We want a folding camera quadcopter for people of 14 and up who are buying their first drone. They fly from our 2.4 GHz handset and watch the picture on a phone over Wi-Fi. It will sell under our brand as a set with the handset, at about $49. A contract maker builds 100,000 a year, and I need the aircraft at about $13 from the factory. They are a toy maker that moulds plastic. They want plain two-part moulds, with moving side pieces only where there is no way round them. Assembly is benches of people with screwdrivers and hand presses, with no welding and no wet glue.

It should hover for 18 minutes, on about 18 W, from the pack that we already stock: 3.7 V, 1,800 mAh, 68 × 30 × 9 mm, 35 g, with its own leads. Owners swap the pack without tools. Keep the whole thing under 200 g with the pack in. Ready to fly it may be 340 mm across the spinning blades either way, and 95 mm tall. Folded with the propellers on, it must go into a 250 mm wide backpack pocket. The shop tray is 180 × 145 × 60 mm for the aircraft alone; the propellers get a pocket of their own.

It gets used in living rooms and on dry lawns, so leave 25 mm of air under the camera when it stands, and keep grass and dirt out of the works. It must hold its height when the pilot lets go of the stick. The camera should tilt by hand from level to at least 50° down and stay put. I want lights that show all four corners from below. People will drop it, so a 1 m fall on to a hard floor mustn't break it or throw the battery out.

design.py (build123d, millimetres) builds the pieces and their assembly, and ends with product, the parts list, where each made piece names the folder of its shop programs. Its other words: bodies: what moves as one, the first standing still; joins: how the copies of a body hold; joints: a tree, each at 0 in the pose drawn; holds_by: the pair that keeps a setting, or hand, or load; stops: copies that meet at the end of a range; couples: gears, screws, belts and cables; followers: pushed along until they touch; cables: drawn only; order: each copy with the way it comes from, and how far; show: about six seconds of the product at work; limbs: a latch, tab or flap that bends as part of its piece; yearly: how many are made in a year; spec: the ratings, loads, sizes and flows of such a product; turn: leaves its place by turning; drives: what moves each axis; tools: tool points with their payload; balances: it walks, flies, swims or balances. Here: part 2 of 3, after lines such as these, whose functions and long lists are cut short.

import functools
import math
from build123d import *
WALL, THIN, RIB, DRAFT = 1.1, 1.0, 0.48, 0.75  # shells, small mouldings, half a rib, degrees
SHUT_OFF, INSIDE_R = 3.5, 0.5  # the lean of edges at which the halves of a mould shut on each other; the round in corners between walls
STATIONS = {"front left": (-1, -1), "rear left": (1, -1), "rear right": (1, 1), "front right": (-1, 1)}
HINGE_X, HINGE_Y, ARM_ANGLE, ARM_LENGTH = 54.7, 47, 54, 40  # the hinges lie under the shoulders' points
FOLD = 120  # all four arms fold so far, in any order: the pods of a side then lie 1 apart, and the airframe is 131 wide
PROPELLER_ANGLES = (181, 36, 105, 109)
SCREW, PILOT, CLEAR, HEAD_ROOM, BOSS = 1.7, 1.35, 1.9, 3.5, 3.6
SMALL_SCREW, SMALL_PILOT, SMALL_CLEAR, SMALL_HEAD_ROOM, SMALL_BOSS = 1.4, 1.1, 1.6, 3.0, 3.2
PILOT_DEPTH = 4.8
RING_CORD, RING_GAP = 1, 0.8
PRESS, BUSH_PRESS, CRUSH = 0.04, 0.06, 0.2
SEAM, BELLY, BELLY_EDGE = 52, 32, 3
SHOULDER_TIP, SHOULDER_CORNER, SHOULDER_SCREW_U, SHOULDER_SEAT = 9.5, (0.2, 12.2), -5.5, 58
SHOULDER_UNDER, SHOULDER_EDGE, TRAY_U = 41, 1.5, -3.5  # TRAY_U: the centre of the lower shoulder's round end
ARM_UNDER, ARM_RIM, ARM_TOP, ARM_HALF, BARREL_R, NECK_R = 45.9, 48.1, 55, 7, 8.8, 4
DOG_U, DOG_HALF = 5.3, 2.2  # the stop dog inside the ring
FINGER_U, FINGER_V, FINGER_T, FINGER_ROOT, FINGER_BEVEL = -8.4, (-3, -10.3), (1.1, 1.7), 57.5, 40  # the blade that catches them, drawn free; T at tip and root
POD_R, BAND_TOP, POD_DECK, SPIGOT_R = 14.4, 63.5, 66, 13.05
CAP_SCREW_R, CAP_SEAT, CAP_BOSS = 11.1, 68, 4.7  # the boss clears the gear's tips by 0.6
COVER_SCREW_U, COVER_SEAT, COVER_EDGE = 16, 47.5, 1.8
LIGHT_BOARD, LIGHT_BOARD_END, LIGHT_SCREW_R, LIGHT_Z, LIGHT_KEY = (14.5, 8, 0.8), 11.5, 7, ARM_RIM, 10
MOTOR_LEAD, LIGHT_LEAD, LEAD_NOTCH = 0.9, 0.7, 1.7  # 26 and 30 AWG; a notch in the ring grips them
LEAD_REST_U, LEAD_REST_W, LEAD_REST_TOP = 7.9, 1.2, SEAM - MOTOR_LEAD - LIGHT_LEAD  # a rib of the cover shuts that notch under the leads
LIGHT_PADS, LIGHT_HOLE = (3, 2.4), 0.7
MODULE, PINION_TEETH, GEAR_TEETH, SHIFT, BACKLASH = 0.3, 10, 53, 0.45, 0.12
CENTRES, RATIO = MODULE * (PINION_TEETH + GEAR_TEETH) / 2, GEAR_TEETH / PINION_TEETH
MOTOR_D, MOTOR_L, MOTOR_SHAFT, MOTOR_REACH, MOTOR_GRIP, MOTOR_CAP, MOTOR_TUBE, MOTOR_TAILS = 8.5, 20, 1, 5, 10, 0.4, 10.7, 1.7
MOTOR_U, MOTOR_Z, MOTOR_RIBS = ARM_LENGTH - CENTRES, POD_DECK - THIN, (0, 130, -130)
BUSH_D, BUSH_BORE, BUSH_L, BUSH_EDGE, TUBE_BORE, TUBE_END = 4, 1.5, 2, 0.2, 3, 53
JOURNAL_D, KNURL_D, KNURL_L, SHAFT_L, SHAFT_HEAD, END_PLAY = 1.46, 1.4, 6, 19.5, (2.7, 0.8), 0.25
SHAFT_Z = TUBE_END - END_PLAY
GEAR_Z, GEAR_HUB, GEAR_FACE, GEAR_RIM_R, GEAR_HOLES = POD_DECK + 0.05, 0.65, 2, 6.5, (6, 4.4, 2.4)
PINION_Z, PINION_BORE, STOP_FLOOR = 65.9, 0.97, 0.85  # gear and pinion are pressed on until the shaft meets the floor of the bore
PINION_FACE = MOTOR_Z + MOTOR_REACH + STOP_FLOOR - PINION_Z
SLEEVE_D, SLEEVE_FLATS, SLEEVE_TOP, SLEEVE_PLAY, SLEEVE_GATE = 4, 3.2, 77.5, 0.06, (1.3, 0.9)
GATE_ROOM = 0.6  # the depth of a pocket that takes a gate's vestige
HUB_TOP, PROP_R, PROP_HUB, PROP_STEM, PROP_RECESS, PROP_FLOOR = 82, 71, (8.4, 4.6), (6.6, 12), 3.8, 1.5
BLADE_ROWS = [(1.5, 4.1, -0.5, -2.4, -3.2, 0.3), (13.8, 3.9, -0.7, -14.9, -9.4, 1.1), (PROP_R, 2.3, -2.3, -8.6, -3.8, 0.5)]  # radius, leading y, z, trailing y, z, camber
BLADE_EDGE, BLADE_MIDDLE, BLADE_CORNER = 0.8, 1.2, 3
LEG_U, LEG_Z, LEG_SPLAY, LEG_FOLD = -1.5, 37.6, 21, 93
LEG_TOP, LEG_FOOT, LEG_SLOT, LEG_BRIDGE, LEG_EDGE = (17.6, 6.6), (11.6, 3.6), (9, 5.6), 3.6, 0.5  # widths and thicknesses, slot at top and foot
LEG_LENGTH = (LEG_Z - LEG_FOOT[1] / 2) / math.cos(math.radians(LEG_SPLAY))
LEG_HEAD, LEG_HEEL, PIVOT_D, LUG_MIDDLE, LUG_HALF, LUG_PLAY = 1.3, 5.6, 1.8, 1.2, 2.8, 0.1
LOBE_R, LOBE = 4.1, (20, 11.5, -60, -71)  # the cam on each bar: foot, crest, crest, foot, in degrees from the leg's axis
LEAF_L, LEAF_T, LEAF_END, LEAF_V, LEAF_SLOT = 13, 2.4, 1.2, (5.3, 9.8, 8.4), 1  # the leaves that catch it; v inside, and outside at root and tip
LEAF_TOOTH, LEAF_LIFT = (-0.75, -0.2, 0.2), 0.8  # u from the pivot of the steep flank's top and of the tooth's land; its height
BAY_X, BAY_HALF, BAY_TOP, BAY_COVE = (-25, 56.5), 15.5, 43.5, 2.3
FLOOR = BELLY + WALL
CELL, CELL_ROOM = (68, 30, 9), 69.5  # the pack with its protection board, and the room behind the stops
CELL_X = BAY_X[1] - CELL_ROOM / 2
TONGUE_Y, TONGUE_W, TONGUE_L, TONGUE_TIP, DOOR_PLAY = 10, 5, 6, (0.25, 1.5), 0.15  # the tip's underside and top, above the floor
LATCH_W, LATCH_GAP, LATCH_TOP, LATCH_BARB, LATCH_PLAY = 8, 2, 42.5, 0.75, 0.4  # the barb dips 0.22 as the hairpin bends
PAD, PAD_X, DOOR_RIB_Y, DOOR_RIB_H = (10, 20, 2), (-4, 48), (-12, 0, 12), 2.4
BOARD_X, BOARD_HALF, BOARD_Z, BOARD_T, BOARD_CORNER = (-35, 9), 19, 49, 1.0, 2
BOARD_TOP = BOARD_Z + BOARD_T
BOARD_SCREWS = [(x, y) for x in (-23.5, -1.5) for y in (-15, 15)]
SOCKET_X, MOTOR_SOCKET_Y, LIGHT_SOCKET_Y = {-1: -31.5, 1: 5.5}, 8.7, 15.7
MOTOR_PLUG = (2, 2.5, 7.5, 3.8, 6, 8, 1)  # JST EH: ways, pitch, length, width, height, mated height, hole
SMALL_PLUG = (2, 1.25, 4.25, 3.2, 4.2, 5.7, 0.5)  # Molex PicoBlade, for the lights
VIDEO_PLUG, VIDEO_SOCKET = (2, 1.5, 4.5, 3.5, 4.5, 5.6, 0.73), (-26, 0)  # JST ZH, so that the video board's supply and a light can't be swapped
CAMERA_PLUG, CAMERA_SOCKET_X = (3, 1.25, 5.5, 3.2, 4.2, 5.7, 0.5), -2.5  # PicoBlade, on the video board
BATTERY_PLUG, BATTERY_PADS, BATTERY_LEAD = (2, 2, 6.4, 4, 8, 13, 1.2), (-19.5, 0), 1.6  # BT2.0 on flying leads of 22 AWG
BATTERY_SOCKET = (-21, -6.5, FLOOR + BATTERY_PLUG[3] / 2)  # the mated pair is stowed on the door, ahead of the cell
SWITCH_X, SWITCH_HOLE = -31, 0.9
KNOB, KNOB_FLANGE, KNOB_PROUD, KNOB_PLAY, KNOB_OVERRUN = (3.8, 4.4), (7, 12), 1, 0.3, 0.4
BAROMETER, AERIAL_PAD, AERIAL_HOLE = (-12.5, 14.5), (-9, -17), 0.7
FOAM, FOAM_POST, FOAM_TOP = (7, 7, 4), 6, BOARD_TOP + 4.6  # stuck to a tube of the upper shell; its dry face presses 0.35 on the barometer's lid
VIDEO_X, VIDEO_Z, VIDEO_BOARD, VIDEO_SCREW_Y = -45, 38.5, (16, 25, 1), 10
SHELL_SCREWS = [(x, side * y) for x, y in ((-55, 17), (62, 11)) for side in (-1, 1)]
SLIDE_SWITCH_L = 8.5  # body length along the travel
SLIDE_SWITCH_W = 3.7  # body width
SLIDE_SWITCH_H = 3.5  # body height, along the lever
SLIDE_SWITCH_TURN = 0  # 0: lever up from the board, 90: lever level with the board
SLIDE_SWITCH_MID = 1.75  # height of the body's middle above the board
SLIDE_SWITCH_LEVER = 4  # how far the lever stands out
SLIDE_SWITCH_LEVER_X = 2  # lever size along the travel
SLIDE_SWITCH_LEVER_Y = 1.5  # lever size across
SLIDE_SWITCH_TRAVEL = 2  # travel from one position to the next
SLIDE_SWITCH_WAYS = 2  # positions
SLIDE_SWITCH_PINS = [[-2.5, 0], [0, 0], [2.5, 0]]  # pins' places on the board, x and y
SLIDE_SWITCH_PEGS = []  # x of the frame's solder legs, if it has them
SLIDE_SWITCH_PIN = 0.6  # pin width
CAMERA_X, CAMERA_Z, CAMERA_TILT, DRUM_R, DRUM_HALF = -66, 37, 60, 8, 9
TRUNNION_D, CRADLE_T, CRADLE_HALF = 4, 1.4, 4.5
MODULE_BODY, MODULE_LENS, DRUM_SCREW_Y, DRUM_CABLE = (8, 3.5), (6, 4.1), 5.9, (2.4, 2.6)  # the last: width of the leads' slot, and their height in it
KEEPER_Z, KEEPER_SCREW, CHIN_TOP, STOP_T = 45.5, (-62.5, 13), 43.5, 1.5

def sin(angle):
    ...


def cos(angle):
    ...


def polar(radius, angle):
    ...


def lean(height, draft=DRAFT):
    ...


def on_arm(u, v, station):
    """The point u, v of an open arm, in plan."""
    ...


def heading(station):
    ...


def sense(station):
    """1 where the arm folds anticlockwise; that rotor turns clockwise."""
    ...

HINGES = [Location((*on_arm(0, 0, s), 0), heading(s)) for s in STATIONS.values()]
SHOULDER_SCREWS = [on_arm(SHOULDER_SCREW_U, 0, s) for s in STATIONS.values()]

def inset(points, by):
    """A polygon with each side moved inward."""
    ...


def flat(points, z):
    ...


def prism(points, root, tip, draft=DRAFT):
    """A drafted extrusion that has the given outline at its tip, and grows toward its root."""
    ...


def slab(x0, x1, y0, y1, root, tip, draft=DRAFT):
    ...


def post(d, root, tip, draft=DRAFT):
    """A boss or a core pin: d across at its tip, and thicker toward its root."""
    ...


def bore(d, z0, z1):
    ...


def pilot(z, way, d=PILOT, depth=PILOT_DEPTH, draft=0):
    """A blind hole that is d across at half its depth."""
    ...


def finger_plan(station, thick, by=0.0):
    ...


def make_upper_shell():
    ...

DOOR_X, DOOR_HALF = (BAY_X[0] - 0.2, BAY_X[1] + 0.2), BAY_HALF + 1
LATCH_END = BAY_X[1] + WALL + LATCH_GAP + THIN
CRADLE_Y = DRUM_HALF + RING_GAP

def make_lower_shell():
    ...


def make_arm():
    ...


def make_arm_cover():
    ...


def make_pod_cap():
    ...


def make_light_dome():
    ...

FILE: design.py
# ---------------------------------------------------------------- drive


def teeth(count, shift, z, addendum, thinned=0):
    """An involute spur outline of 20 degrees, with a tooth on +x."""
    pitch = MODULE * count / 2
    base, tip, root = pitch * cos(20), pitch + MODULE * (addendum + shift), pitch - MODULE * (1.33 - shift)
    involute = lambda r: math.degrees(math.tan(a := math.acos(min(base / r, 1))) - a)
    thick = MODULE * (math.pi / 2 + 2 * shift * math.tan(math.radians(20))) - thinned
    half = lambda r: math.degrees(thick / 2 / pitch) + involute(pitch) - involute(r)
    start = max(base, root)
    with BuildLine() as tooth:
        for way in (-1, 1):
            ThreePointArc(*[polar(r, way * half(r)) for r in (start, (start + tip) / 2, tip)])
            if root < base:
                Line(polar(root, way * half(root)), polar(base, way * half(base)))
        Line(polar(tip, -half(tip)), polar(tip, half(tip)))
        Line(polar(root, half(root)), polar(root, 360 / count - half(root)))
    with BuildSketch(Plane.XY.offset(z)) as outline:
        make_face([edge.rotate(Axis.Z, 360 * k / count) for k in range(count) for edge in tooth.edges()])
    return outline.sketch


def sleeve(grow, root):
    """The double-flatted drive between main gear and propeller."""
    with BuildPart() as body:
        add(post(SLEEVE_D + grow, root, SLEEVE_TOP, 0.55))
        add(slab(-SLEEVE_D, SLEEVE_D, -(SLEEVE_FLATS + grow) / 2, (SLEEVE_FLATS + grow) / 2, root, SLEEVE_TOP, 0.55), mode=Mode.INTERSECT)
    return body.part


def make_main_gear():
    under = GEAR_Z + GEAR_HUB
    with BuildPart() as gear:
        extrude(teeth(GEAR_TEETH, -SHIFT, under, 1, BACKLASH), GEAR_FACE)
        add(post(2 * GEAR_RIM_R, under + GEAR_FACE, under + THIN, 2), mode=Mode.SUBTRACT)
        with PolarLocations(GEAR_HOLES[1], GEAR_HOLES[0]):
            add(bore(GEAR_HOLES[2], under, under + THIN), mode=Mode.SUBTRACT)
        add(post(SLEEVE_FLATS, under, GEAR_Z))  # runs on the upper bush
        add(sleeve(0, under + THIN))
        chamfer(gear.faces().sort_by(Axis.Z)[-1].edges(), 0.2)
        add(pilot(GEAR_Z, -1, depth=SHAFT_Z + SHAFT_L - GEAR_Z), mode=Mode.SUBTRACT)  # its floor stops the shaft, and so sets the rotor's end play
        add(pilot(SLEEVE_TOP, 1, depth=SLEEVE_TOP - SHAFT_Z - SHAFT_L - STOP_FLOOR), mode=Mode.SUBTRACT)  # takes the propeller's screw
    return gear.part


def make_pinion():
    with BuildPart() as pinion:
        extrude(teeth(PINION_TEETH, SHIFT, 0, 0.9), PINION_FACE)
        add(pilot(0, -1, PINION_BORE, PINION_FACE - STOP_FLOOR), mode=Mode.SUBTRACT)
    return pinion.part


def shaft_profile(journal=JOURNAL_D):
    head, step = SHAFT_HEAD[0] / 2, SHAFT_L - KNURL_L
    return [(0, -SHAFT_HEAD[1]), (head - 0.2, -SHAFT_HEAD[1]), (head, 0.2 - SHAFT_HEAD[1]), (head, 0), (journal / 2, 0), (journal / 2, step - 0.2), (KNURL_D / 2, step),
            (KNURL_D / 2, SHAFT_L - 0.3), (KNURL_D / 2 - 0.15, SHAFT_L), (0, SHAFT_L)]


def make_rotor_shaft():
    with BuildPart() as shaft:  # the head carries the lift; the thinner end is knurled and drawn plain
        with BuildSketch(Plane.XZ):
            with BuildLine():
                Polyline(shaft_profile(), close=True)
            make_face()
        revolve(axis=Axis.Z)
    return shaft.part


def make_bush():
    with BuildPart() as bush:
        add(bore(BUSH_D, 0, BUSH_L))
        chamfer(bush.edges().filter_by(GeomType.CIRCLE).sort_by(Axis.Z)[-1], BUSH_EDGE)
        add(bore(BUSH_BORE, 0, BUSH_L), mode=Mode.SUBTRACT)
    return bush.part


def make_motor_can():
    with BuildPart() as can:
        add(bore(MOTOR_D, -MOTOR_L, 0))
        fillet(can.edges().group_by(Axis.Z)[-1], 0.4)
        add(bore(3, 0, 0.5))  # front bearing
        add(bore(MOTOR_D - 1, -MOTOR_L, MOTOR_CAP - MOTOR_L), mode=Mode.SUBTRACT)  # the brush cap lies inside the rim
        add(bore(MOTOR_SHAFT + 0.06, 2 - MOTOR_L, 1), mode=Mode.SUBTRACT)
    return can.part


def make_motor_shaft():
    with BuildPart() as shaft:  # knurled under the pinion and drawn plain
        add(bore(MOTOR_SHAFT, 3 - MOTOR_L, MOTOR_REACH))
        chamfer(shaft.edges().group_by(Axis.Z)[-1], 0.1)
    return shaft.part


def camber_line(row, hand, share=0.0, past=0.4):
    """Leading, middle and trailing point of a blade's section: on its back for share 0, on its face for 1."""
    _, lead_y, lead_z, trail_y, trail_z, camber = row
    slope = (lead_z - trail_z) / (lead_y - trail_y)
    deep = share * math.hypot(1, slope)
    return [(hand * (lead_y + past), HUB_TOP + lead_z + past * slope - BLADE_EDGE * deep),
            (hand * (lead_y + trail_y) / 2, HUB_TOP + (lead_z + trail_z) / 2 + camber - BLADE_MIDDLE * deep),
            (hand * (trail_y - past), HUB_TOP + trail_z - past * slope - BLADE_EDGE * deep)]


def blade(hand):
    with BuildPart() as body:
        for row in BLADE_ROWS:
            back, face = camber_line(row, hand), camber_line(row, hand, 1)
            with BuildSketch(Plane.YZ.offset(row[0])):
                with BuildLine():
                    ThreePointArc(*back)
                    Line(back[2], face[2])
                    ThreePointArc(*face[::-1])
                    Line(face[0], back[0])
                make_face()
        loft(ruled=True)
        with BuildSketch(Plane.XY.offset(HUB_TOP + 1)) as plan:
            with BuildLine():
                Polyline([(r[0], hand * r[1]) for r in (BLADE_ROWS[0], BLADE_ROWS[-1])] + [(r[0], hand * r[3]) for r in BLADE_ROWS[::-1]], close=True)
            make_face()
            fillet(plan.vertices().group_by(Axis.X)[-1], BLADE_CORNER)
        extrude(amount=PROP_STEM[1] + 2, dir=(0, 0, -1), mode=Mode.INTERSECT)
    return body.part


def propeller(hand):
    """hand 1 turns anticlockwise, seen from above. Both hands fit the same sleeve; the letters A and B that tell them apart are left off."""
    hub, stem, end = PROP_HUB[0] / 2, PROP_STEM[0] / 2, HUB_TOP - PROP_STEM[1]
    with BuildPart() as part:
        with BuildSketch(Plane.XZ) as section:
            with BuildLine():
                Polyline((0, end), (stem - 0.1, end), (stem, HUB_TOP - PROP_HUB[1] - 1.2), (hub, HUB_TOP - PROP_HUB[1]), (hub, HUB_TOP), (0, HUB_TOP), close=True)
            make_face()
            fillet(section.vertices().group_by(Axis.X)[-1].sort_by(Axis.Y)[-1], 0.5)
        revolve(axis=Axis.Z)
        with PolarLocations(0, 2):
            add(blade(hand))
        add(sleeve(SLEEVE_PLAY, end - 1), mode=Mode.SUBTRACT)
        reach, half = SLEEVE_GATE[0] + SLEEVE_GATE[1] / 2 + 0.1, SLEEVE_GATE[1] / 2 + 0.1
        add(slab(-reach, reach, -half, half, SLEEVE_TOP, SLEEVE_TOP + GATE_ROOM, 0), mode=Mode.SUBTRACT)  # clears the gate mark on the gear's sleeve
        add(post(PROP_RECESS, HUB_TOP + 1, SLEEVE_TOP + PROP_FLOOR, 1.5), mode=Mode.SUBTRACT)
        add(bore(CLEAR, end, HUB_TOP), mode=Mode.SUBTRACT)
    return part.part


def make_propeller_a():
    return propeller(-1)


def make_propeller_b():
    return propeller(1)


# ---------------------------------------------------------------- legs


def leg_plan(x, by):
    """The U as seen on its broad face, drawn in by so much."""
    top, foot, knee = LEG_TOP[1] / 2 + 1, -LEG_LENGTH - LEG_FOOT[1] / 2 - 0.1, -LEG_TOP[1] / 2 - 1
    half = [(LEG_FOOT[0] / 2, foot), (LEG_TOP[0] / 2, knee), (LEG_TOP[0] / 2, top), (LEG_SLOT[0] / 2, top), (LEG_SLOT[0] / 2, knee), (LEG_SLOT[1] / 2, foot + LEG_BRIDGE)]
    with BuildSketch(Plane.YZ.offset(x)) as plan:
        with BuildLine():
            Polyline(inset(half + [(-y, z) for y, z in half[::-1]], by), close=True)
        make_face()
        corners = plan.vertices().group_by(Axis.Y)
        fillet(corners[0], 2.5)
        fillet(plan.vertices().filter_by_position(Axis.Y, foot + LEG_BRIDGE - 0.3, foot + LEG_BRIDGE + 0.3), 1.2)
    return plan.sketch


def leg_grooves():
    """Each bar is cored from its inner face."""
    with BuildPart() as grooves:
        for way in (1, -1):
            top, foot = (LEG_TOP[0] + LEG_SLOT[0]) / 4, (LEG_FOOT[0] + LEG_SLOT[1]) / 4 + 0.15
            plan = [(way * (top + 1) - way * 0.1, -6), (way * (foot + 0.55), 4 - LEG_LENGTH), (way * (foot - 0.55), 4 - LEG_LENGTH), (way * (top - 1.1), -6)]
            with Locations(Plane.YZ):
                add(prism(plan, -LEG_TOP[1], -0.4))
    return grooves.part


def make_leg():
    """About its pivot on y, with the foot toward -z and the outer face toward +x."""
    top, foot = LEG_TOP[1] / 2, LEG_FOOT[1] / 2
    stop = lambda x: (x, (SHOULDER_UNDER - LEG_Z - x * sin(LEG_SPLAY)) / cos(LEG_SPLAY))  # bears under the shoulder, past centre
    with BuildPart() as leg:
        loft([leg_plan(-LOBE_R, lean(LOBE_R)), leg_plan(0, 0), leg_plan(LEG_HEEL + 0.5, lean(LEG_HEEL + 0.5))], ruled=True)
        with BuildSketch(Plane.XZ):
            with BuildLine():
                lobe = [polar(radius, 90 - angle) for radius, angle in zip((top, LOBE_R, LOBE_R, top), LOBE)]
                ThreePointArc(lobe[2], (0, LOBE_R), lobe[1])
                Polyline(lobe[1], lobe[0], stop(top), stop(LEG_HEEL), (LEG_HEEL, 0), (top - 0.15, -top), (foot, -LEG_LENGTH))
                ThreePointArc((foot, -LEG_LENGTH), (0, -LEG_LENGTH - foot), (-foot, -LEG_LENGTH))
                Line((-foot, -LEG_LENGTH), (-top, 0))
                RadiusArc((-top, 0), lobe[3], top)
                Line(lobe[3], lobe[2])
            make_face()
        extrude(amount=LEG_TOP[0], both=True, mode=Mode.INTERSECT)
        fillet(leg.edges().filter_by_position(Axis.X, 1, top).group_by(SortBy.LENGTH)[-1], LEG_EDGE)  # down each bar, round the foot and up again
        add(leg_grooves(), mode=Mode.SUBTRACT)
        with Locations(Plane.XZ):  # the pivot screw passes one bar and holds in the other
            add(bore(PILOT, -LEG_TOP[0], 0), mode=Mode.SUBTRACT)
            add(bore(PIVOT_D, 0, LEG_TOP[0]), mode=Mode.SUBTRACT)
            add(bore(HEAD_ROOM, LEG_TOP[0] / 2 - LEG_HEAD, LEG_TOP[0]), mode=Mode.SUBTRACT)
    return leg.part


# ---------------------------------------------------------------- door, switch and camera


def latch_sides(x0, x1):
    half = LATCH_W / 2 - lean(LATCH_TOP + 1 - BELLY, SHUT_OFF)
    return slab(x0, x1, -half, half, BELLY - 1, LATCH_TOP + 1, SHUT_OFF)


def latch():
    """A hairpin, whose free end a fingernail pulls forward."""
    inner, outer = BAY_X[1], LATCH_END - DOOR_PLAY
    gap, bend = (inner + THIN + 0.1, outer - THIN), LATCH_TOP - THIN - LATCH_GAP / 2
    with BuildPart() as hairpin:
        with BuildSketch(Plane.XZ):
            with BuildLine():
                Polyline((inner + 0.1, bend), (inner - 0.1, FLOOR), (gap[0] - 0.15, FLOOR), (gap[0], bend))
                SagittaArc((gap[0], bend), (gap[1] - 0.1, bend), (gap[1] - 0.1 - gap[0]) / 2)
                Polyline((gap[1] - 0.1, bend), (gap[1], BELLY - 1), (outer, BELLY - 1), (outer - 0.1, bend))
                SagittaArc((inner + 0.1, bend), (outer - 0.1, bend), (outer - inner - 0.2) / 2)
            make_face()
        extrude(amount=LATCH_W / 2, both=True)
        add(latch_sides(inner - 1, outer + 1), mode=Mode.INTERSECT)
        with BuildSketch(Plane.XZ):  # barb with a 25 degree lead-in
            with BuildLine():
                catch, tip = FLOOR + LATCH_PLAY, LATCH_END + LATCH_BARB
                Polyline((outer - 0.5, catch), (tip, catch), (tip, catch + 0.35), (outer - 0.2, catch + 2.75), (outer - 0.5, catch + 2.75), close=True)
            make_face()
        extrude(amount=LATCH_W / 2 - 1.4, both=True)
    return hairpin.part


def make_battery_door():
    front, back, half = DOOR_X[0] + DOOR_PLAY, DOOR_X[1] - DOOR_PLAY, DOOR_HALF - DOOR_PLAY
    with BuildPart() as door:
        add(slab(front, back, -half, half, BELLY, FLOOR, 0))
        for y in (TONGUE_Y, -TONGUE_Y):
            with BuildSketch(Plane.XZ.offset(-y)):  # tongues that hook over the belly, and stay on it when the cell bows the door in a fall
                with BuildLine():
                    Polyline((front + 2.5, FLOOR), (front + 1.5, FLOOR + TONGUE_TIP[1]), *[(front - TONGUE_L, FLOOR + z) for z in TONGUE_TIP[::-1]], (front - 0.4, FLOOR + 0.05),
                             (front, FLOOR + 0.05), (front, FLOOR), close=True)
                make_face()
            extrude(amount=TONGUE_W / 2, both=True)
        add(slab(back - 1, BAY_X[1] + THIN - 0.05, -LATCH_W / 2, LATCH_W / 2, BELLY, FLOOR, 0))
        add([slab(front + 1, back - 1, y - RIB, y + RIB, BELLY, BELLY - DOOR_RIB_H) for y in DOOR_RIB_Y])  # ribbed outside, so that only foam touches the cell
        add(latch())
    return door.part


def pad(size):
    with BuildPart() as foam:
        with BuildSketch():
            RectangleRounded(*size[:2], 1)
        extrude(amount=size[2])
    return foam.part


def make_battery_pad():
    return pad(PAD)


def make_barometer_foam():
    return pad(FOAM)


def make_switch_cap():
    top, flange = BOARD_Z - SLIDE_SWITCH_H - 0.2, FLOOR + 0.1
    x, y = KNOB[0] / 2, KNOB[1] / 2
    with BuildPart() as cap:
        add(slab(-KNOB_FLANGE[0] / 2, KNOB_FLANGE[0] / 2, -KNOB_FLANGE[1] / 2, KNOB_FLANGE[1] / 2, flange, flange + THIN, 0))
        add(slab(-x, x, -y, y, flange, BELLY - KNOB_PROUD, 0))
        add(slab(-x, x, -y, y, flange + THIN, top))
        fork = ((SLIDE_SWITCH_LEVER_Y - PRESS) / 2, (SLIDE_SWITCH_LEVER_X - PRESS) / 2)
        add(slab(0.1 - fork[0], fork[0] - 0.1, 0.1 - fork[1], fork[1] - 0.1, top, FLOOR, 0.55), mode=Mode.SUBTRACT)
        add(slab(-fork[0], fork[0], -fork[1], fork[1], top, top - SLIDE_SWITCH_LEVER, 0), mode=Mode.SUBTRACT)  # grips the lever
        add(slab(-fork[0], fork[0], -fork[1], fork[1], top, top - SLIDE_SWITCH_LEVER + 2.5, 4), mode=Mode.SUBTRACT)  # lead-in
    return cap.part


def drum_form(way, wall=0.0):
    """Half of the camera's drum about y, as one solid that bulges toward way * x; with a wall, the room in it."""
    with BuildPart() as body:
        Cylinder(DRUM_R - wall, 2 * DRUM_HALF + 2, rotation=(90, 0, 0))
        with Locations(Plane.ZY):
            half = DRUM_HALF - lean(DRUM_R + 1) - wall
            add(slab(-DRUM_R - 1, DRUM_R + 1, -half, half, way * bool(wall), -way * (DRUM_R + 1)), mode=Mode.INTERSECT)
        fillet(body.edges().filter_by(GeomType.LINE, reverse=True), INSIDE_R + WALL - wall)
    return body.part


def drum_half(way):
    """The hollow half, with half of each trunnion."""
    with BuildPart() as half:
        Cylinder(TRUNNION_D / 2, 2 * (CRADLE_Y + CRADLE_T), rotation=(90, 0, 0))
        with Locations((way * DRUM_R, 0, 0)):
            Box(2 * DRUM_R, 4 * DRUM_HALF, 2 * DRUM_R, mode=Mode.INTERSECT)
        add(drum_form(way))
        add(drum_form(way, WALL), mode=Mode.SUBTRACT)
    return half.part


def make_camera_front():
    shell, inside = drum_half(-1), drum_form(-1, WALL / 2)
    with BuildPart() as front:
        with Locations(Plane.ZY):  # this plane's normal points forward
            add(post(MODULE_LENS[0] + 2 * THIN + 0.1, DRUM_R, MODULE_BODY[1]))
            for way in (1, -1):
                add(slab(-1.6, 1.6, way * (MODULE_BODY[0] / 2 + 0.15), way * DRUM_HALF, DRUM_R, 0))
        add(inside, mode=Mode.INTERSECT)
        add(shell)
        with Locations(Plane.ZY):
            add(post(MODULE_LENS[0] + 0.1, MODULE_BODY[1] - 0.1, DRUM_R + 1), mode=Mode.SUBTRACT)
        for way in (1, -1):
            with Locations(Plane.ZY * Pos(0, way * DRUM_SCREW_Y)):
                add(pilot(0, -1, SMALL_PILOT, PILOT_DEPTH), mode=Mode.SUBTRACT)
    return front.part


def cable_slot():
    """Open to the drum's split, so that the leads are laid in with their plug on."""
    half = DRUM_CABLE[0] / 2
    return Plane.YZ * slab(-half, half, DRUM_CABLE[1] - half, DRUM_R + 1, DRUM_R + 1, 0)


def make_camera_back():
    shell, inside = drum_half(1), drum_form(1, WALL / 2)
    under = FLOOR - CAMERA_Z
    reach = (KEEPER_Z - CAMERA_Z - (under + STOP_T) * cos(CAMERA_TILT)) / sin(CAMERA_TILT)
    tubes = [Plane.YZ * Pos(way * DRUM_SCREW_Y, 0) for way in (1, -1)]
    with BuildPart() as back:
        with Locations(*tubes):
            add(post(SMALL_HEAD_ROOM + 2 * THIN, DRUM_R, 0))
        add(inside, mode=Mode.INTERSECT)
        add(shell)
        with Locations(Plane.YZ):  # the lug meets the belly at one end of the tilt and the keeper at the other
            add(slab(-DRUM_HALF + 2, DRUM_HALF - 2, under + 0.04, under + STOP_T, DRUM_R - 1.3, reach, 0.55))
        with Locations(*tubes):
            add(post(SMALL_HEAD_ROOM, DRUM_R + 1, THIN), mode=Mode.SUBTRACT)
            add(bore(SMALL_CLEAR, 0, DRUM_R), mode=Mode.SUBTRACT)
        add(cable_slot(), mode=Mode.SUBTRACT)
    return back.part


def make_camera_keeper():
    x, y = KEEPER_SCREW[0] - CAMERA_X, KEEPER_SCREW[1]
    with BuildPart() as keeper:
        with BuildSketch(Plane.XY.offset(KEEPER_Z)):
            with Locations((2.5, 0)):
                RectangleRounded(13, 2 * y + 5, 2)
            with Locations((DRUM_R, 0)):
                SlotOverall(2 * DRUM_R + 3, 4.5, mode=Mode.SUBTRACT)  # the camera's cable swings here
            with Locations((x, y), (x, -y)):
                Circle(CLEAR / 2, mode=Mode.SUBTRACT)
        extrude(amount=WALL + 0.1)
        for way in (1, -1):  # prongs close the cradles
            add(slab(0.05 - TRUNNION_D / 2, TRUNNION_D / 2 - 0.05, way * (CRADLE_Y + 0.1), way * (CRADLE_Y + CRADLE_T - 0.3), KEEPER_Z, CAMERA_Z + TRUNNION_D / 2 + 0.1, 0.6))
    return keeper.part


# ---------------------------------------------------------------- boards and bought parts


def make_flight_board():
    with BuildPart() as board:
        with BuildSketch():
            with Locations((sum(BOARD_X) / 2, 0)):
                RectangleRounded(BOARD_X[1] - BOARD_X[0], 2 * BOARD_HALF, BOARD_CORNER)
            with Locations(*BOARD_SCREWS):
                Circle(CLEAR / 2, mode=Mode.SUBTRACT)
            with Locations(*[(SWITCH_X, y) for y, _ in SLIDE_SWITCH_PINS]):
                Circle(SWITCH_HOLE / 2, mode=Mode.SUBTRACT)
            with Locations(AERIAL_PAD):
                Circle(AERIAL_HOLE / 2, mode=Mode.SUBTRACT)
            for kind, place in [(VIDEO_PLUG, VIDEO_SOCKET), (BATTERY_PLUG, BATTERY_PADS),
                                *[(kind, (SOCKET_X[end], side * y)) for end, side in STATIONS.values() for kind, y in ((MOTOR_PLUG, MOTOR_SOCKET_Y), (SMALL_PLUG, LIGHT_SOCKET_Y))]]:
                with Locations(*pins(kind, *place)):
                    Circle(kind[6] / 2, mode=Mode.SUBTRACT)
        extrude(amount=BOARD_T)
    return board.part


def light_board_outline():
    x0, x1, y, slot = LIGHT_BOARD_END - LIGHT_BOARD[0], LIGHT_BOARD_END, LIGHT_BOARD[1] / 2, 0.6
    half = [(x0, y - 1), (x0 + 1, y), (x1 - 2, y), (x1, y - 1.5), (x1, slot), (LIGHT_KEY - 0.2, slot)]
    return half + [(x, -v) for x, v in half[::-1]]


def make_light_board():
    with BuildPart() as board:
        extrude(flat(light_board_outline(), 0), LIGHT_BOARD[2], dir=(0, 0, 1))
        with Locations((LIGHT_SCREW_R, 0)):
            add(bore(SMALL_CLEAR, 0, LIGHT_BOARD[2]), mode=Mode.SUBTRACT)
        with Locations(LIGHT_PADS, (LIGHT_PADS[0], -LIGHT_PADS[1])):
            add(bore(LIGHT_HOLE, 0, LIGHT_BOARD[2]), mode=Mode.SUBTRACT)
    return board.part


def pins(kind, x=0, y=0):
    return [(x, y + kind[1] * (n - (kind[0] - 1) / 2)) for n in range(kind[0])]


def socket(kind, legs=True):
    """A shrouded socket with a keyway, along y; its contacts and lock ramps are left out."""
    _, _, length, width, height, _, hole = kind
    with BuildPart() as body:
        add(slab(-width / 2, width / 2, -length / 2, length / 2, 0, height, 0))
        add(plug(kind, 0), mode=Mode.SUBTRACT)
        if legs:
            with Locations(*pins(kind)):
                add(bore(hole - 0.2, -BOARD_T - 1, 0))
    return body.part


def plug(kind, tight=PRESS / 2):
    _, _, length, width, height, mated, _ = kind
    with BuildPart() as body:
        x, y = width / 2 - 0.5 + tight, length / 2 - 0.5 + tight
        add(slab(-x, x, -y, y, 1.5, height, 0))
        add(slab(0, width / 2, -0.5, 0.5, 2.5, height, 0))  # key
        add(slab(-width / 2, width / 2, -length / 2, length / 2, height, mated, 0))
    return body.part


def make_motor_socket():
    return socket(MOTOR_PLUG)


def make_motor_plug():
    return plug(MOTOR_PLUG)


def make_small_socket():
    return socket(SMALL_PLUG)


def make_small_plug():
    return plug(SMALL_PLUG)


def make_video_socket():
    return socket(VIDEO_PLUG)


def make_video_plug():
    return plug(VIDEO_PLUG)


def make_camera_plug():
    return plug(CAMERA_PLUG)


def make_battery_socket():
    return socket(BATTERY_PLUG, legs=False)


def make_battery_plug():
    return plug(BATTERY_PLUG)


def make_battery():
    with BuildPart() as cell:
        Box(*CELL)
        fillet(cell.edges().filter_by(Axis.X), 2.5)
        fillet(cell.faces().filter_by(Axis.X).edges(), 0.8)
    return cell.part


def make_slide_switch_body():
    run = SLIDE_SWITCH_TRAVEL * (SLIDE_SWITCH_WAYS - 1)
    with BuildPart() as body:
        with Locations(Location((0, 0, SLIDE_SWITCH_MID), (SLIDE_SWITCH_TURN, 0, 0))):
            Box(SLIDE_SWITCH_L - 0.4, SLIDE_SWITCH_W - 0.4, SLIDE_SWITCH_H)  # base
            with Locations((0, 0, 0.4)):
                Box(SLIDE_SWITCH_L, SLIDE_SWITCH_W, SLIDE_SWITCH_H - 0.8)  # steel frame folded round it
            with Locations((0, 0, SLIDE_SWITCH_H / 2)):
                Box(SLIDE_SWITCH_LEVER_X + run + 0.2, SLIDE_SWITCH_LEVER_Y + 0.2, 2, mode=Mode.SUBTRACT)
        with Locations(*[(x, y, -1.2) for x, y in SLIDE_SWITCH_PINS]):
            Box(SLIDE_SWITCH_PIN, 0.4, 4)
        for x in SLIDE_SWITCH_PEGS:
            with Locations((x, 0, -1)):
                Box(0.3, 1.1, 4)
    return body.part


def make_slide_switch_lever():
    with BuildPart() as lever:
        with Locations(Location((-SLIDE_SWITCH_TRAVEL * (SLIDE_SWITCH_WAYS - 1) / 2, 0, SLIDE_SWITCH_MID), (SLIDE_SWITCH_TURN, 0, 0))):
            with Locations((0, 0, SLIDE_SWITCH_H / 2 - 0.95)):
                Box(SLIDE_SWITCH_LEVER_X, SLIDE_SWITCH_LEVER_Y, SLIDE_SWITCH_LEVER + 0.95, align=(Align.CENTER, Align.CENTER, Align.MIN))
    return lever.part


def make_camera_module():
    side, deep = MODULE_BODY
    with BuildPart() as module:
        add(slab(-side / 2, side / 2, -side / 2, side / 2, 0, deep, 0))
        add(bore(MODULE_LENS[0], deep, deep + MODULE_LENS[1]))
        add(post(2, deep + MODULE_LENS[1], deep + MODULE_LENS[1] - 0.7, 55), mode=Mode.SUBTRACT)
    return module.part

def make_video_board():
    with BuildPart() as board:
        with BuildSketch():
            RectangleRounded(*VIDEO_BOARD[:2], 1)
            with Locations((0, VIDEO_SCREW_Y), (0, -VIDEO_SCREW_Y)):
                Circle(CLEAR / 2, mode=Mode.SUBTRACT)
        extrude(amount=VIDEO_BOARD[2])
        add(slab(0, 5.5, -6.5, 6.5, VIDEO_BOARD[2], VIDEO_BOARD[2] + 1.8, 0))  # screening can
        with Locations((CAMERA_SOCKET_X, 0, VIDEO_BOARD[2])):
            add(socket(CAMERA_PLUG, legs=False))
    return board.part


def make_friction_ring():
    with BuildPart() as ring:
        Torus((TRUNNION_D + RING_CORD) / 2, RING_CORD / 2)
    return ring.part


def tapping_screw(d, length):
    with BuildPart() as screw:
        with BuildSketch(Plane.XZ):
            with BuildLine():
                Polyline((0, -length), (0.15, -length), (d / 2, 0.8 * d - length), (d / 2, 0), (0.94 * d, 0), (0.94 * d, 0.48 * d), (0.65 * d, 0.82 * d), (0, 0.82 * d), close=True)
            make_face()
        revolve(axis=Axis.Z)
        with BuildSketch(Plane.XY.offset(0.82 * d)):
            Rectangle(d, 0.22 * d)
            Rectangle(0.22 * d, d)
        extrude(amount=-0.5 * d, mode=Mode.SUBTRACT)
    return screw.part


def make_hinge_screw():
    return tapping_screw(SCREW, 10)


def make_screw():
    return tapping_screw(SCREW, 5)


def make_leg_screw():
    return tapping_screw(SCREW, 16)


def make_small_screw():
    return tapping_screw(SMALL_SCREW, 5)


# ---------------------------------------------------------------- assembly

FLIP = Rot(180, 0, 0)
PODS = [hinge * Pos(ARM_LENGTH, 0) for hinge in HINGES]
MOTORS = [hinge * Pos(MOTOR_U, 0) for hinge in HINGES]
LEGS = [hinge * Pos(LEG_U, 0, LEG_Z) * Rot(0, -LEG_SPLAY, 0) for hinge in HINGES]
TURNS = [angle - heading(s) for angle, s in zip(PROPELLER_ANGLES, STATIONS.values())]
ROTORS = [pod * Rot(0, 0, turn) for pod, turn in zip(PODS, TURNS)]
PINIONS = [motor * Pos(0, 0, PINION_Z) * Rot(0, 0, 180 / PINION_TEETH - RATIO * (turn - 180)) for motor, turn in zip(MOTORS, TURNS)]
MOTOR_SOCKETS, LIGHT_SOCKETS = ([Pos(SOCKET_X[end], side * y, BOARD_TOP) * Rot(0, 0, 90 - 90 * side) for end, side in STATIONS.values()] for y in (MOTOR_SOCKET_Y, LIGHT_SOCKET_Y))
CAMERA, SWITCH = Pos(CAMERA_X, 0, CAMERA_Z), Pos(SWITCH_X, 0, BOARD_Z) * Rot(0, 0, 90) * FLIP
STOWED = Pos(*BATTERY_SOCKET) * Rot(-90, 0, 0) * Rot(0, 0, -90)

if __name__ == "__main__":
    upper_shell, lower_shell, door = make_upper_shell(), make_lower_shell(), make_battery_door()
    arm, cover, cap, dome, light_board, leg = make_arm(), make_arm_cover(), make_pod_cap(), make_light_dome(), make_light_board(), make_leg()
    can, motor_shaft, pinion, gear, shaft, bush = make_motor_can(), make_motor_shaft(), make_pinion(), make_main_gear(), make_rotor_shaft(), make_bush()
    propeller_a, propeller_b = make_propeller_a(), make_propeller_b()
    screw, hinge_screw, leg_screw, small_screw = make_screw(), make_hinge_screw(), make_leg_screw(), make_small_screw()
    motor_socket, motor_plug, small_socket, small_plug = make_motor_socket(), make_motor_plug(), make_small_socket(), make_small_plug()
    ring, battery_pad = make_friction_ring(), make_battery_pad()
    assembly = Compound(children=[
        Pos() * lower_shell,  # Lower shell-1
        Pos() * upper_shell,  # Upper shell-1
        Pos() * door,  # Battery door-1
        *[hinge * arm for hinge in HINGES],  # Arm
        *[hinge * cover for hinge in HINGES],  # Arm cover
        *[pod * cap for pod in PODS],  # Pod cap
        *[pod * dome for pod in PODS],  # Light dome
        *[pod * Pos(0, 0, LIGHT_Z) * FLIP * light_board for pod in PODS],  # Light board
        *[motor * Pos(0, 0, MOTOR_Z) * can for motor in MOTORS[0::2]],  # Motor A
        *[motor * Pos(0, 0, MOTOR_Z) * can for motor in MOTORS[1::2]],  # Motor B
        *[motor * Pos(0, 0, MOTOR_Z) * motor_shaft for motor in MOTORS[0::2]],  # Motor shaft A
        *[motor * Pos(0, 0, MOTOR_Z) * motor_shaft for motor in MOTORS[1::2]],  # Motor shaft B
        *[place * pinion for place in PINIONS],  # Pinion
        *[rotor * gear for rotor in ROTORS],  # Main gear
        *[rotor * Pos(0, 0, SHAFT_Z) * shaft for rotor in ROTORS],  # Rotor shaft
        *[pod * Pos(0, 0, TUBE_END) * bush for pod in PODS],  # Bush
        *[pod * Pos(0, 0, POD_DECK) * FLIP * bush for pod in PODS],  # Bush
        *[rotor * propeller_a for rotor in ROTORS[0::2]],  # Propeller A
        *[rotor * propeller_b for rotor in ROTORS[1::2]],  # Propeller B
        *[place * leg for place in LEGS],  # Leg
        *[place * Plane.XZ.location * Pos(0, 0, LEG_TOP[0] / 2 - LEG_HEAD) * leg_screw for place in LEGS],  # Leg screw
        *[Pos(x, y, SHOULDER_SEAT) * hinge_screw for x, y in SHOULDER_SCREWS],  # Hinge screw
        *[Pos(x, y, SEAM - WALL) * FLIP * screw for x, y in SHELL_SCREWS],  # Shell screw
        *[hinge * Pos(COVER_SCREW_U, 0, COVER_SEAT) * FLIP * screw for hinge in HINGES],  # Cover screw
        *[pod * Pos(CAP_SCREW_R, 0, CAP_SEAT) * small_screw for pod in PODS],  # Cap screw
        *[rotor * Pos(0, 0, SLEEVE_TOP + PROP_FLOOR) * screw for rotor in ROTORS],  # Propeller screw
        *[pod * Pos(LIGHT_SCREW_R, 0, LIGHT_Z - LIGHT_BOARD[2]) * FLIP * small_screw for pod in PODS],  # Light screw
        Pos(0, 0, BOARD_Z) * make_flight_board(),  # Flight board-1
        *[Pos(x, y, BOARD_TOP) * screw for x, y in BOARD_SCREWS],  # Board screw
        Pos(*BAROMETER, FOAM_TOP) * FLIP * make_barometer_foam(),  # Barometer foam-1
        *[place * motor_socket for place in MOTOR_SOCKETS],  # Motor socket
        *[place * motor_plug for place in MOTOR_SOCKETS],  # Motor plug
        *[place * small_socket for place in LIGHT_SOCKETS],  # Light socket
        *[place * small_plug for place in LIGHT_SOCKETS],  # Light plug
        Pos(*VIDEO_SOCKET, BOARD_TOP) * make_video_socket(),  # Video socket-1
        Pos(*VIDEO_SOCKET, BOARD_TOP) * make_video_plug(),  # Video plug-1
        STOWED * make_battery_socket(),  # Battery socket-1
        STOWED * make_battery_plug(),  # Battery plug-1
        Pos(CELL_X, 0, BAY_TOP - CELL[2] / 2) * make_battery(),  # Battery-1
        *[Pos(x, 0, FLOOR) * battery_pad for x in PAD_X],  # Battery pad
        SWITCH * make_slide_switch_body(),  # Switch-1
        SWITCH * make_slide_switch_lever(),  # Switch lever-1
        Pos(SWITCH_X, -SLIDE_SWITCH_TRAVEL / 2) * make_switch_cap(),  # Switch cap-1
        CAMERA * make_camera_front(),  # Camera front-1
        CAMERA * make_camera_back(),  # Camera back-1
        CAMERA * Plane.ZY.location * make_camera_module(),  # Camera module-1
        *[CAMERA * Plane.YZ.location * Pos(way * DRUM_SCREW_Y, 0, THIN) * small_screw for way in (1, -1)],  # Camera screw
        *[CAMERA * Plane.XZ.location * Pos(0, 0, way * (DRUM_HALF + RING_GAP / 2)) * ring for way in (1, -1)],  # Friction ring
        Pos(CAMERA_X, 0) * make_camera_keeper(),  # Camera keeper-1
        *[Pos(KEEPER_SCREW[0], way * KEEPER_SCREW[1], KEEPER_Z + WALL + 0.1) * screw for way in (1, -1)],  # Keeper screw
        Pos(VIDEO_X, 0, VIDEO_Z) * make_video_board(),  # Video board-1
        Pos(VIDEO_X + CAMERA_SOCKET_X, 0, VIDEO_Z + VIDEO_BOARD[2]) * make_camera_plug(),  # Camera plug-1
        *[Pos(VIDEO_X, way * VIDEO_SCREW_Y, VIDEO_Z + VIDEO_BOARD[2]) * screw for way in (1, -1)],  # Video screw
    ])


def made(folder, material="ABS", finish="black plastic"):
    return {"folder": folder, "material": material, "finish": finish}


def bought(name, material, finish, grams):
    return {"bought": name, "material": material, "finish": finish, "grams": grams}


MOTOR = {hand: f"coreless motor 8.5 x 20, {way}, knurled shaft 1, 3.7 V, 46000 rpm, leads 26 AWG" for hand, way in (("A", "anticlockwise"), ("B", "clockwise"))}
SLIDE_SWITCH = "slide switch SPDT, 8.5 x 3.7, 2 mm travel, lever 4"
PIECES = {
    "Lower shell": made("lower_shell"), "Upper shell": made("upper_shell"), "Battery door": made("battery_door"),
    "Arm": made("arm"), "Arm cover": made("arm_cover"), "Leg": made("leg"),
    "Pod cap": made("pod_cap", finish="silver paint"), "Light dome": made("light_dome", "PC", "#ddd6d8 plastic"),
    "Propeller A": made("propeller_a", "PP", "white plastic"), "Propeller B": made("propeller_b", "PP", "white plastic"),
    "Main gear": made("main_gear", "acetal (POM)", "white plastic"), "Pinion": made("pinion", "PA6", "white plastic"),
    "Rotor shaft": made("rotor_shaft", "stainless steel 420", "stainless steel"),
    "Switch cap": made("switch_cap"), "Camera front": made("camera_front"), "Camera back": made("camera_back"), "Camera keeper": made("camera_keeper"),
    "Flight board": made("flight_board", "FR4", "green plastic"), "Light board": made("light_board", "FR4", "white plastic"),
    "Battery pad": made("battery_pad", "foam", "black foam"), "Barometer foam": made("barometer_foam", "foam", "black foam"),
    **{f"Motor {hand}": bought(name, "steel, nickel plated", "nickel", 5.47) for hand, name in MOTOR.items()},
    **{f"Motor shaft {hand}": bought(name, "stainless steel", "steel", 0.18) for hand, name in MOTOR.items()},
    "Bush": bought("sintered bronze bush 1.5 x 4 x 2, oil-filled", "sintered bronze", "bronze", 0.14),
    "Battery": bought("lithium polymer pouch cell 903066, 3.7 V, 1800 mAh, 15C, with protection board and thermistor, 9 x 30 x 68, leads", "foil pouch, lithium polymer", "silver foil", 35),
    "Switch": bought(SLIDE_SWITCH, "zinc steel", "zinc steel", 0.24), "Switch lever": bought(SLIDE_SWITCH, "pom", "black plastic", 0.04),
    "Motor socket": bought("JST EH header B2B-EH-A, 2 ways, 3 A", "PA66", "white plastic", 0.18), "Motor plug": bought("JST EH plug EHR-2, 2 ways, 3 A", "PA66", "white plastic", 0.14),
    "Light socket": bought("Molex PicoBlade header 53047-0210, 2 ways, 1 A", "PA66", "white plastic", 0.05), "Light plug": bought("Molex PicoBlade plug 51021-0200, 2 ways, 1 A", "PA66", "white plastic", 0.04),
    "Video socket": bought("JST ZH header B2B-ZR, 2 ways, 1 A", "PA66", "white plastic", 0.07), "Video plug": bought("JST ZH plug ZHR-2, 2 ways, 1 A", "PA66", "white plastic", 0.05),
    "Battery socket": bought("BT2.0 socket for leads, 2 ways, 9 A, 15 A peak", "PA66", "white plastic", 0.25), "Battery plug": bought("BT2.0 plug, 2 ways, 9 A, 15 A peak", "PA66", "white plastic", 0.3),
    "Camera module": bought("camera module, 8 x 8, 3.3 V, with lens and leads", "glass and plastic", "black plastic", 0.6),
    "Camera plug": bought("Molex PicoBlade plug 51021-0300, 3 ways, 1 A", "PA66", "white plastic", 0.05),
    "Video board": bought("Wi-Fi video transmitter module 2.4 GHz, 3.7 V, 1 W, 16 x 25", "FR4", "blue plastic", 1.8),
    "Friction ring": {"bought": "ORING 4x1"},
    "Leg screw": {"bought": "TAPPING 1.7x16", "finish": "blackened steel"}, "Hinge screw": {"bought": "TAPPING 1.7x10"},
    **{f"{use} screw": {"bought": "TAPPING 1.7x5"} for use in ("Shell", "Cover", "Propeller", "Board", "Keeper", "Video")},
    **{f"{use} screw": {"bought": "TAPPING 1.4x5"} for use in ("Cap", "Light", "Camera")},
}

UP, DOWN = [0, 0, 1], [0, 0, -1]
NUMBERED = [(k, name, station) for k, (name, station) in enumerate(STATIONS.items(), 1)]
HAND = {1: "A-1", 2: "B-1", 3: "A-2", 4: "B-2"}  # A rotors turn clockwise, seen from above, and their motors the other way
LEAF_SIDES = {"inner": 1, "outer": -1}
PROPELLERS = {k: f"Propeller {hand}" for k, hand in HAND.items()}


def spot(u, v, z, station):
    return [*on_arm(u, v, station), z]


def course(du, dv, dz, station):
    """A direction along and across an arm."""
    return [a - b for a, b in zip(spot(du, dv, dz, station), spot(0, 0, 0, station))]


def copies(piece, count):
    return [f"{piece}-{k}" for k in range(1, count + 1)]


def put(names, source=None, travel=10):
    step = {"put": [names] if isinstance(names, str) else names}
    return step | {"from": source, "travel": travel} if source else step


def rotor_to(k, angle, fold=0, turns=0):
    """The value of rotor k's joint at which its blades lie at that angle from +x."""
    station = NUMBERED[k - 1][2]
    return (-sense(station) * (angle - PROPELLER_ANGLES[k - 1])) % 180 + fold + 360 * turns


def station_joints(k, name, station):
    beside = k + 1 if k % 2 else k - 1
    clear = {f"{NUMBERED[beside - 1][1]} rotor": rotor_to(beside, 90 - 15 * sense(station))}  # the neighbour's blades are turned out of the way first
    spin = [0, 0, -sense(station)]
    return [
        {"name": f"{name} arm", "type": "hinge", "on": "frame", "moves": f"{name} arm", "at": spot(0, 0, ARM_UNDER, station), "axis": [0, 0, sense(station)], "range": [0, FOLD],
         "after": clear, "holds_by": ["Upper shell-1", f"Arm-{k}"]},  # the blade holds it open with 85 mN m or more (2 N at the pod), against 9 of rotor torque, and folded with 40
        {"name": f"{name} rotor", "type": "hinge", "on": f"{name} arm", "moves": f"{name} rotor", "at": spot(ARM_LENGTH, 0, POD_DECK, station), "axis": spin},
        {"name": f"{name} motor", "type": "hinge", "on": f"{name} arm", "moves": f"{name} motor", "at": spot(MOTOR_U, 0, MOTOR_Z, station), "axis": spin},
        {"name": f"{name} leg", "type": "hinge", "on": "frame", "moves": f"{name} leg", "at": spot(LEG_U, 0, LEG_Z, station), "axis": course(0, sense(station), 0, station), "range": [0, LEG_FOLD],
         "lifted": True, "holds_by": [f"Leg-{k}", "Lower shell-1"]},  # the leaves hold it down with 60 mN m or more (1.6 N at the foot), and folded with 50
    ]


def limb(name, piece, station, plan, z, root, way, bend):
    """A spring of a shell, which turns about its root; plan and z hold what moves."""
    xs, ys = zip(*plan)
    return {"name": name, "of": piece, "box": [[min(xs), min(ys), z[0]], [max(xs), max(ys), z[1]]], "at": spot(*root, station), "axis": course(0, way * sense(station), 0, station), "range": [0, bend]}


def detents(name, station):
    """The arm's blade, and the leg's two leaves."""
    root = (FINGER_U - FINGER_T[1] / 2, sum(FINGER_V) / 2, FINGER_ROOT)
    found = [limb(f"{name} detent", "Upper shell-1", station, finger_plan(station, FINGER_T[1], -0.13), (ARM_UNDER - 1, FINGER_ROOT - 0.05), root, 1, 5)]
    for side, way in LEAF_SIDES.items():
        tooth = [on_arm(LEG_U + u, way * v, station) for u in (LEAF_TOOTH[0], LEAF_END) for v in (LEAF_V[0], LEAF_V[2] + 0.2)]
        root = (LEG_U - LEAF_L, way * (LEAF_V[0] + LEAF_V[1]) / 2, SHOULDER_UNDER + LEAF_T / 2)
        found.append(limb(f"{name} {side} leaf", "Lower shell-1", station, tooth, (SHOULDER_UNDER - 0.1, SHOULDER_UNDER + LEAF_T + 0.1), root, -1, 3.4))
    return found


def arm_leads(name, station):
    """Two leads to the motor and two to the light board. They drop through the hinge on its axis, so that folding only twists them."""
    arm = lambda u, v, z, *way: [f"{name} arm", spot(u, v, z, station), course(*way, station)]
    frame = lambda u, v, z, *way: ["frame", spot(u, v, z, station), course(*way, station)]
    hull = lambda x, y, z, dx, dy, dz: ["frame", [x, station[1] * y, z], [dx, station[1] * dy, dz]]
    tail, bend, pad_u, pad_v = MOTOR_Z - MOTOR_L + MOTOR_CAP, 3 * MOTOR_LEAD, ARM_LENGTH + LIGHT_PADS[0], LIGHT_PADS[1]
    starts = [[arm(MOTOR_U, s * MOTOR_TAILS, tail, 0, 0, -1), arm(MOTOR_U - bend, s * MOTOR_TAILS, tail - bend, -1, 0, 0), arm(MOTOR_U - 2 * bend, s * MOTOR_TAILS, tail, 0, 0, 1),
               arm(MOTOR_U - 8.5, s * 2.4, 49.6, -1, s * 0.2, 0.5), arm(COVER_SCREW_U, s * 2.8, 51.2, -1, 0, 0.1)] for s in (-1, 1)]
    starts += [[arm(pad_u, s * pad_v, LIGHT_Z, 0, 0, 1), arm(pad_u - 2.5, s * (pad_v + 1), 50.6, -1, s * 0.3, 0), arm(MOTOR_U, s * 5.2, 50.6, -1, 0, 0), arm(COVER_SCREW_U, s * 3.6, 50.2, -1, -s * 0.2, 0)] for s in (-1, 1)]
    hand = sense(station)  # each plus lead ends on its plug's inner way; the light board's plus pad lies at v = hand * pad_v
    colours = (("white", "black") if hand > 0 else ("red", "blue")) + ("green", "yellow")[::hand]
    ends = [(y, MOTOR_PLUG[5]) for _, y in pins(MOTOR_PLUG, 0, MOTOR_SOCKET_Y)] + [(y, SMALL_PLUG[5]) for _, y in pins(SMALL_PLUG, 0, LIGHT_SOCKET_Y)[::-hand]]
    leads, top, x = [], BOARD_TOP + MOTOR_PLUG[5], SOCKET_X[station[0]]
    for n, (start, colour, (y, height)) in enumerate(zip(starts, colours, ends)):
        light, side = n // 2, 2 * (n % 2) - 1
        v, z, lane = side * 0.42, (SEAM - MOTOR_LEAD / 2, LEAD_REST_TOP + LIGHT_LEAD / 2)[light], side * (0.5 + light)
        way = [arm(BARREL_R, v, z, -1, 0, 0), arm(DOG_U, v, z, -1, 0, 0), frame(0.4 + light, 1.2 * v - 0.8, 47.6, -0.3, -0.4, -1), frame(-1.6 - 0.8 * lane, 0.6 * lane - 5.2, 44.9, -0.7, -1, 0),
               frame(-9.5, lane - 7.4, 44.9, -1, 0, 0), frame(-16, lane - 7, 49, -1, 0.2, 0.6), frame(-24.5, lane - 3, 50, -1, 0.4, 0)]
        if station[0] < 0:
            way += [hull(x - 6.5, y + 2.5, 51.5, 0.1, -1, 0.9), hull(x - 6.5, y, top - 1, 0, 0, 1), hull(x - 3.2, y, top + 3, 1, 0, 0)]
        else:
            way += [hull(x + 24, y + 3, 53, -1, -0.7, 0.5), hull(x + 12, y, top + 2, -1, 0, 0.3), hull(x + 3.2, y, top + 3, -1, 0, 0)]
        leads.append({"d": LIGHT_LEAD if light else MOTOR_LEAD, "finish": f"{colour} plastic", "through": start + way + [hull(x, y, BOARD_TOP + height, 0, 0, -1)]})
    return leads


def body_leads():
    fixed = lambda x, y, z, *way: ["frame", [x, y, z], list(way)]
    (pair_x, socket_y, pair_z), cell_end = BATTERY_SOCKET, CELL_X - CELL[0] / 2
    plug_y, loft_z = socket_y + BATTERY_PLUG[5], BAY_TOP - 1.8
    video_top, plug_top, eye = VIDEO_Z + VIDEO_BOARD[2], BOARD_TOP + VIDEO_PLUG[5], CAMERA_Z + DRUM_CABLE[1]
    leads = []
    for way, colour in ((1, "red"), (-1, "black")):
        y, lane = way * VIDEO_PLUG[1] / 2, way * (BATTERY_LEAD / 2 + 0.1)
        leads += [
            # The socket's flying lead is about 60 long and stowed in a loop: once the cell is out, the mated pair hangs 35 or more below the belly
            {"d": BATTERY_LEAD, "finish": f"{colour} rubber", "through": [
                fixed(BATTERY_PADS[0], -way, BOARD_Z, 0, 0, -1), fixed(-21.4 - lane, 3.4 - lane, loft_z, -0.4, 1, -0.35), fixed(-19.2, 12.6 + lane, loft_z, 1, 0, 0), fixed(-15 + lane, 7, loft_z, 0, -1, 0),
                fixed(-15 + lane, -7, loft_z - 0.5, 0, -1, -0.1), fixed(-18.4, -12.6 - lane, 38, -1, 0, -0.9), fixed(pair_x - way, socket_y, pair_z, 0, 1, 0)]},
            {"d": BATTERY_LEAD, "finish": f"{colour} rubber", "through": [
                fixed(pair_x - way, plug_y, pair_z, 0, 1, 0), fixed(-18.4, 11.6 + lane, 36.4, 1, 0, 0.4), fixed(-15.2 + lane, 6, 38, 0, -1, 0.1), fixed(cell_end, 2 * way - 2, 38.5, 1, -0.6, 0)]},
            {"d": 0.7, "finish": f"{colour} plastic", "through": [fixed(VIDEO_X + 6.8, y, video_top, 0, 0, 1), fixed(VIDEO_X + 6.8, y, plug_top - 2, 0, 0, 1), fixed(VIDEO_SOCKET[0] - 5, y, plug_top + 4, 1, 0, 0),
                                                                  fixed(VIDEO_SOCKET[0], y, plug_top, 0, 0, -1)]},
        ]
    for y, colour in ((-0.6, "red"), (0, "yellow"), (0.6, "black")):  # the camera's supply, video and ground
        leads.append({"d": 0.5, "finish": f"{colour} plastic", "through": [
            ["camera", [CAMERA_X, y, eye], [1, 0, 0]], ["camera", [CAMERA_X + DRUM_R, y, eye], [1, 0, 0]], fixed(VIDEO_X - 9.5, y, 46, 0, 0, 1),
            fixed(VIDEO_X - 6, 1.5 * y, 50.5, 1, 0, 0), fixed(VIDEO_X + CAMERA_SOCKET_X, 2 * y, video_top + CAMERA_PLUG[5], 0, 0, -1)]})
    return leads + [
        {"d": 0.7, "finish": "white plastic", "through": [fixed(*AERIAL_PAD, BOARD_TOP, 0, 0, 1), fixed(AERIAL_PAD[0], AERIAL_PAD[1] - 3, BOARD_TOP + 4, 0.2, -1, 0),
                                                          fixed(AERIAL_PAD[0] + 5, AERIAL_PAD[1] - 6.5, BOARD_TOP + 4, 1, 0, 0), fixed(AERIAL_PAD[0] + 22, AERIAL_PAD[1] - 6.5, BOARD_TOP + 4, 1, 0, 0)]},  # quarter-wave aerial
    ]


def arm_steps(k, name):
    return {"group": f"{name} arm", "steps": [
        put(f"Arm-{k}"), put(f"Bush-{k}", DOWN), put(f"Bush-{k + 4}", UP),
        {"group": f"{name} motor", "steps": [put([f"Motor {HAND[k]}", f"Motor shaft {HAND[k]}"]), put(f"Pinion-{k}", UP, 6)]}, put(f"@{name} motor", DOWN, 26),
        put(f"Rotor shaft-{k}", DOWN, 28), put(f"Main gear-{k}", UP), put(f"Light board-{k}", DOWN), put(f"Light screw-{k}", DOWN),
        {"group": f"{name} cover", "steps": [put(f"Arm cover-{k}"), put(f"Light dome-{k}", UP, 17)]}, put(f"@{name} cover", DOWN), put(f"Cover screw-{k}", DOWN),
        put(f"Pod cap-{k}", UP, 16), put(f"Cap screw-{k}", UP, 12)]}


PARKED = {1: 46, 2: 58, 3: 46, 4: 58}  # the blades' angles from +x, at which they lie side by side when folded
TURNS_SHOWN, PEAK_THRUST, PEAK_RPM = 6, 0.85, 6700  # newtons and speed of one rotor at full throttle on a fresh cell

product = {
    "name": "Folding camera quadcopter",
    "yearly": 100000,
    "pieces": PIECES,
    "balances": True,
    "bodies": {
        "frame": ["Lower shell-1", "Upper shell-1"],
        **{f"{name} arm": [f"{piece}-{k}" for piece in ("Arm", "Arm cover", "Pod cap", "Light dome", "Light board", "Bush", "Cover screw", "Cap screw", "Light screw")] + [f"Bush-{k + 4}", f"Motor {HAND[k]}"] for k, name, _ in NUMBERED},
        **{f"{name} rotor": [f"Main gear-{k}", f"Rotor shaft-{k}", PROPELLERS[k], f"Propeller screw-{k}"] for k, name, _ in NUMBERED},
        **{f"{name} motor": [f"Motor shaft {HAND[k]}", f"Pinion-{k}"] for k, name, _ in NUMBERED},
        **{f"{name} leg": [f"Leg-{k}", f"Leg screw-{k}"] for k, name, _ in NUMBERED},
        "camera": ["Camera front-1", "Camera back-1", "Camera module-1", *copies("Camera screw", 2), *copies("Friction ring", 2)],
        "switch": ["Switch lever-1", "Switch cap-1"],
    },
    "joins": [
        # Rotor shafts and motor shafts are knurled where they are pressed; the motors and the covers' pegs stand on crush ribs
        *[join for k, _, _ in NUMBERED for join in (
            [f"Bush-{k}", f"Arm-{k}", "press"], [f"Bush-{k + 4}", f"Arm-{k}", "press"], [f"Motor {HAND[k]}", f"Arm-{k}", "press"], [f"Arm cover-{k}", f"Arm-{k}", "press"],
            [f"Pinion-{k}", f"Motor shaft {HAND[k]}", "press"], [f"Main gear-{k}", f"Rotor shaft-{k}", "press"],
            [f"Motor socket-{k}", "Flight board-1", "solder"], [f"Light socket-{k}", "Flight board-1", "solder"])],
        *[[f"{part}-1", "Flight board-1", "solder"] for part in ("Video socket", "Switch")],
        *[[f"{use} plug-{k}", f"{use} socket-{k}", "press"] for use, count in (("Motor", 4), ("Light", 4), ("Video", 1), ("Battery", 1)) for k in range(1, count + 1)],
        ["Camera plug-1", "Video board-1", "press"],
        ["Switch cap-1", "Switch lever-1", "press"],  # also trapped between belly and switch
        ["Barometer foam-1", "Upper shell-1", "glue"], *[[foam, "Battery door-1", "glue"] for foam in copies("Battery pad", 2)], ["Battery door-1", "Lower shell-1", "snap"],
    ],
    "joints": [
        *[joint for entry in NUMBERED for joint in station_joints(*entry)],
        {"name": "camera tilt", "type": "hinge", "on": "frame", "moves": "camera", "at": [CAMERA_X, 0, CAMERA_Z], "axis": [0, -1, 0], "range": [0, CAMERA_TILT], "holds_by": ["Friction ring-1", "Lower shell-1"]},
        {"name": "power", "type": "slide", "on": "frame", "moves": "switch", "at": [SWITCH_X, 0, BOARD_Z - SLIDE_SWITCH_H], "axis": [0, 1, 0], "range": [0, SLIDE_SWITCH_TRAVEL], "holds_by": ["Switch lever-1", "Switch-1"]},
    ],
    "stops": [
        *[{"joint": f"{name} arm", "at": end, "between": [f"Arm-{k}", "Upper shell-1"]} for k, name, _ in NUMBERED for end in (0, FOLD)],
        *[{"joint": f"{name} leg", "at": end, "between": [f"Leg-{k}", "Lower shell-1"]} for k, name, _ in NUMBERED for end in (0, LEG_FOLD)],
        {"joint": "camera tilt", "at": 0, "between": ["Camera back-1", "Lower shell-1"]}, {"joint": "camera tilt", "at": CAMERA_TILT, "between": ["Camera back-1", "Camera keeper-1"]},
        *[{"joint": "power", "at": end, "between": ["Switch lever-1", "Switch-1"]} for end in (0, SLIDE_SWITCH_TRAVEL)],  # the slot in the belly takes a harder push
    ],
    "couples": [{"follows": f"{name} motor", "drive": f"{name} rotor", "ratio": -RATIO, "between": [f"Pinion-{k}", f"Main gear-{k}"]} for k, name, _ in NUMBERED],
    "limbs": [entry for _, name, station in NUMBERED for entry in detents(name, station)],
    "followers": [{"joint": f"{name} {spring}", "between": [f"{name} {spring}", f"{cam}-{k}"], "toward": -1}
                  for k, name, _ in NUMBERED for spring, cam in (("detent", "Arm"), *[(f"{side} leaf", "Leg") for side in LEAF_SIDES])],
    # The motor (0.755 mN m/A, about 0.4 ohm) gives 1.2 mN m for good, at 1.7 A, and 1.87 at full throttle, at 2.6 A; it drives through 53:10 at 88 %.
    # Hover takes 4800 rpm and 4.9 mN m at the rotor, 1.5 A and 1.15 W of loss. Full thrust, with the cell's sag and the leads' drop,
    # is 1.75 times the weight on a fresh cell, 1.5 times at 3.7 V and 1.4 times at 3.5 V.
    "drives": [{"joint": f"{name} rotor", "by": [f"Motor {HAND[k]}", f"Motor shaft {HAND[k]}"], "rated": 0.0056, "peak": 0.0087, "speed": 6 * PEAK_RPM, "brake": False} for k, name, _ in NUMBERED],
    "tools": [{"on": "Camera front-1", "at": [CAMERA_X - DRUM_R, 0, CAMERA_Z], "payload_kg": 0}],
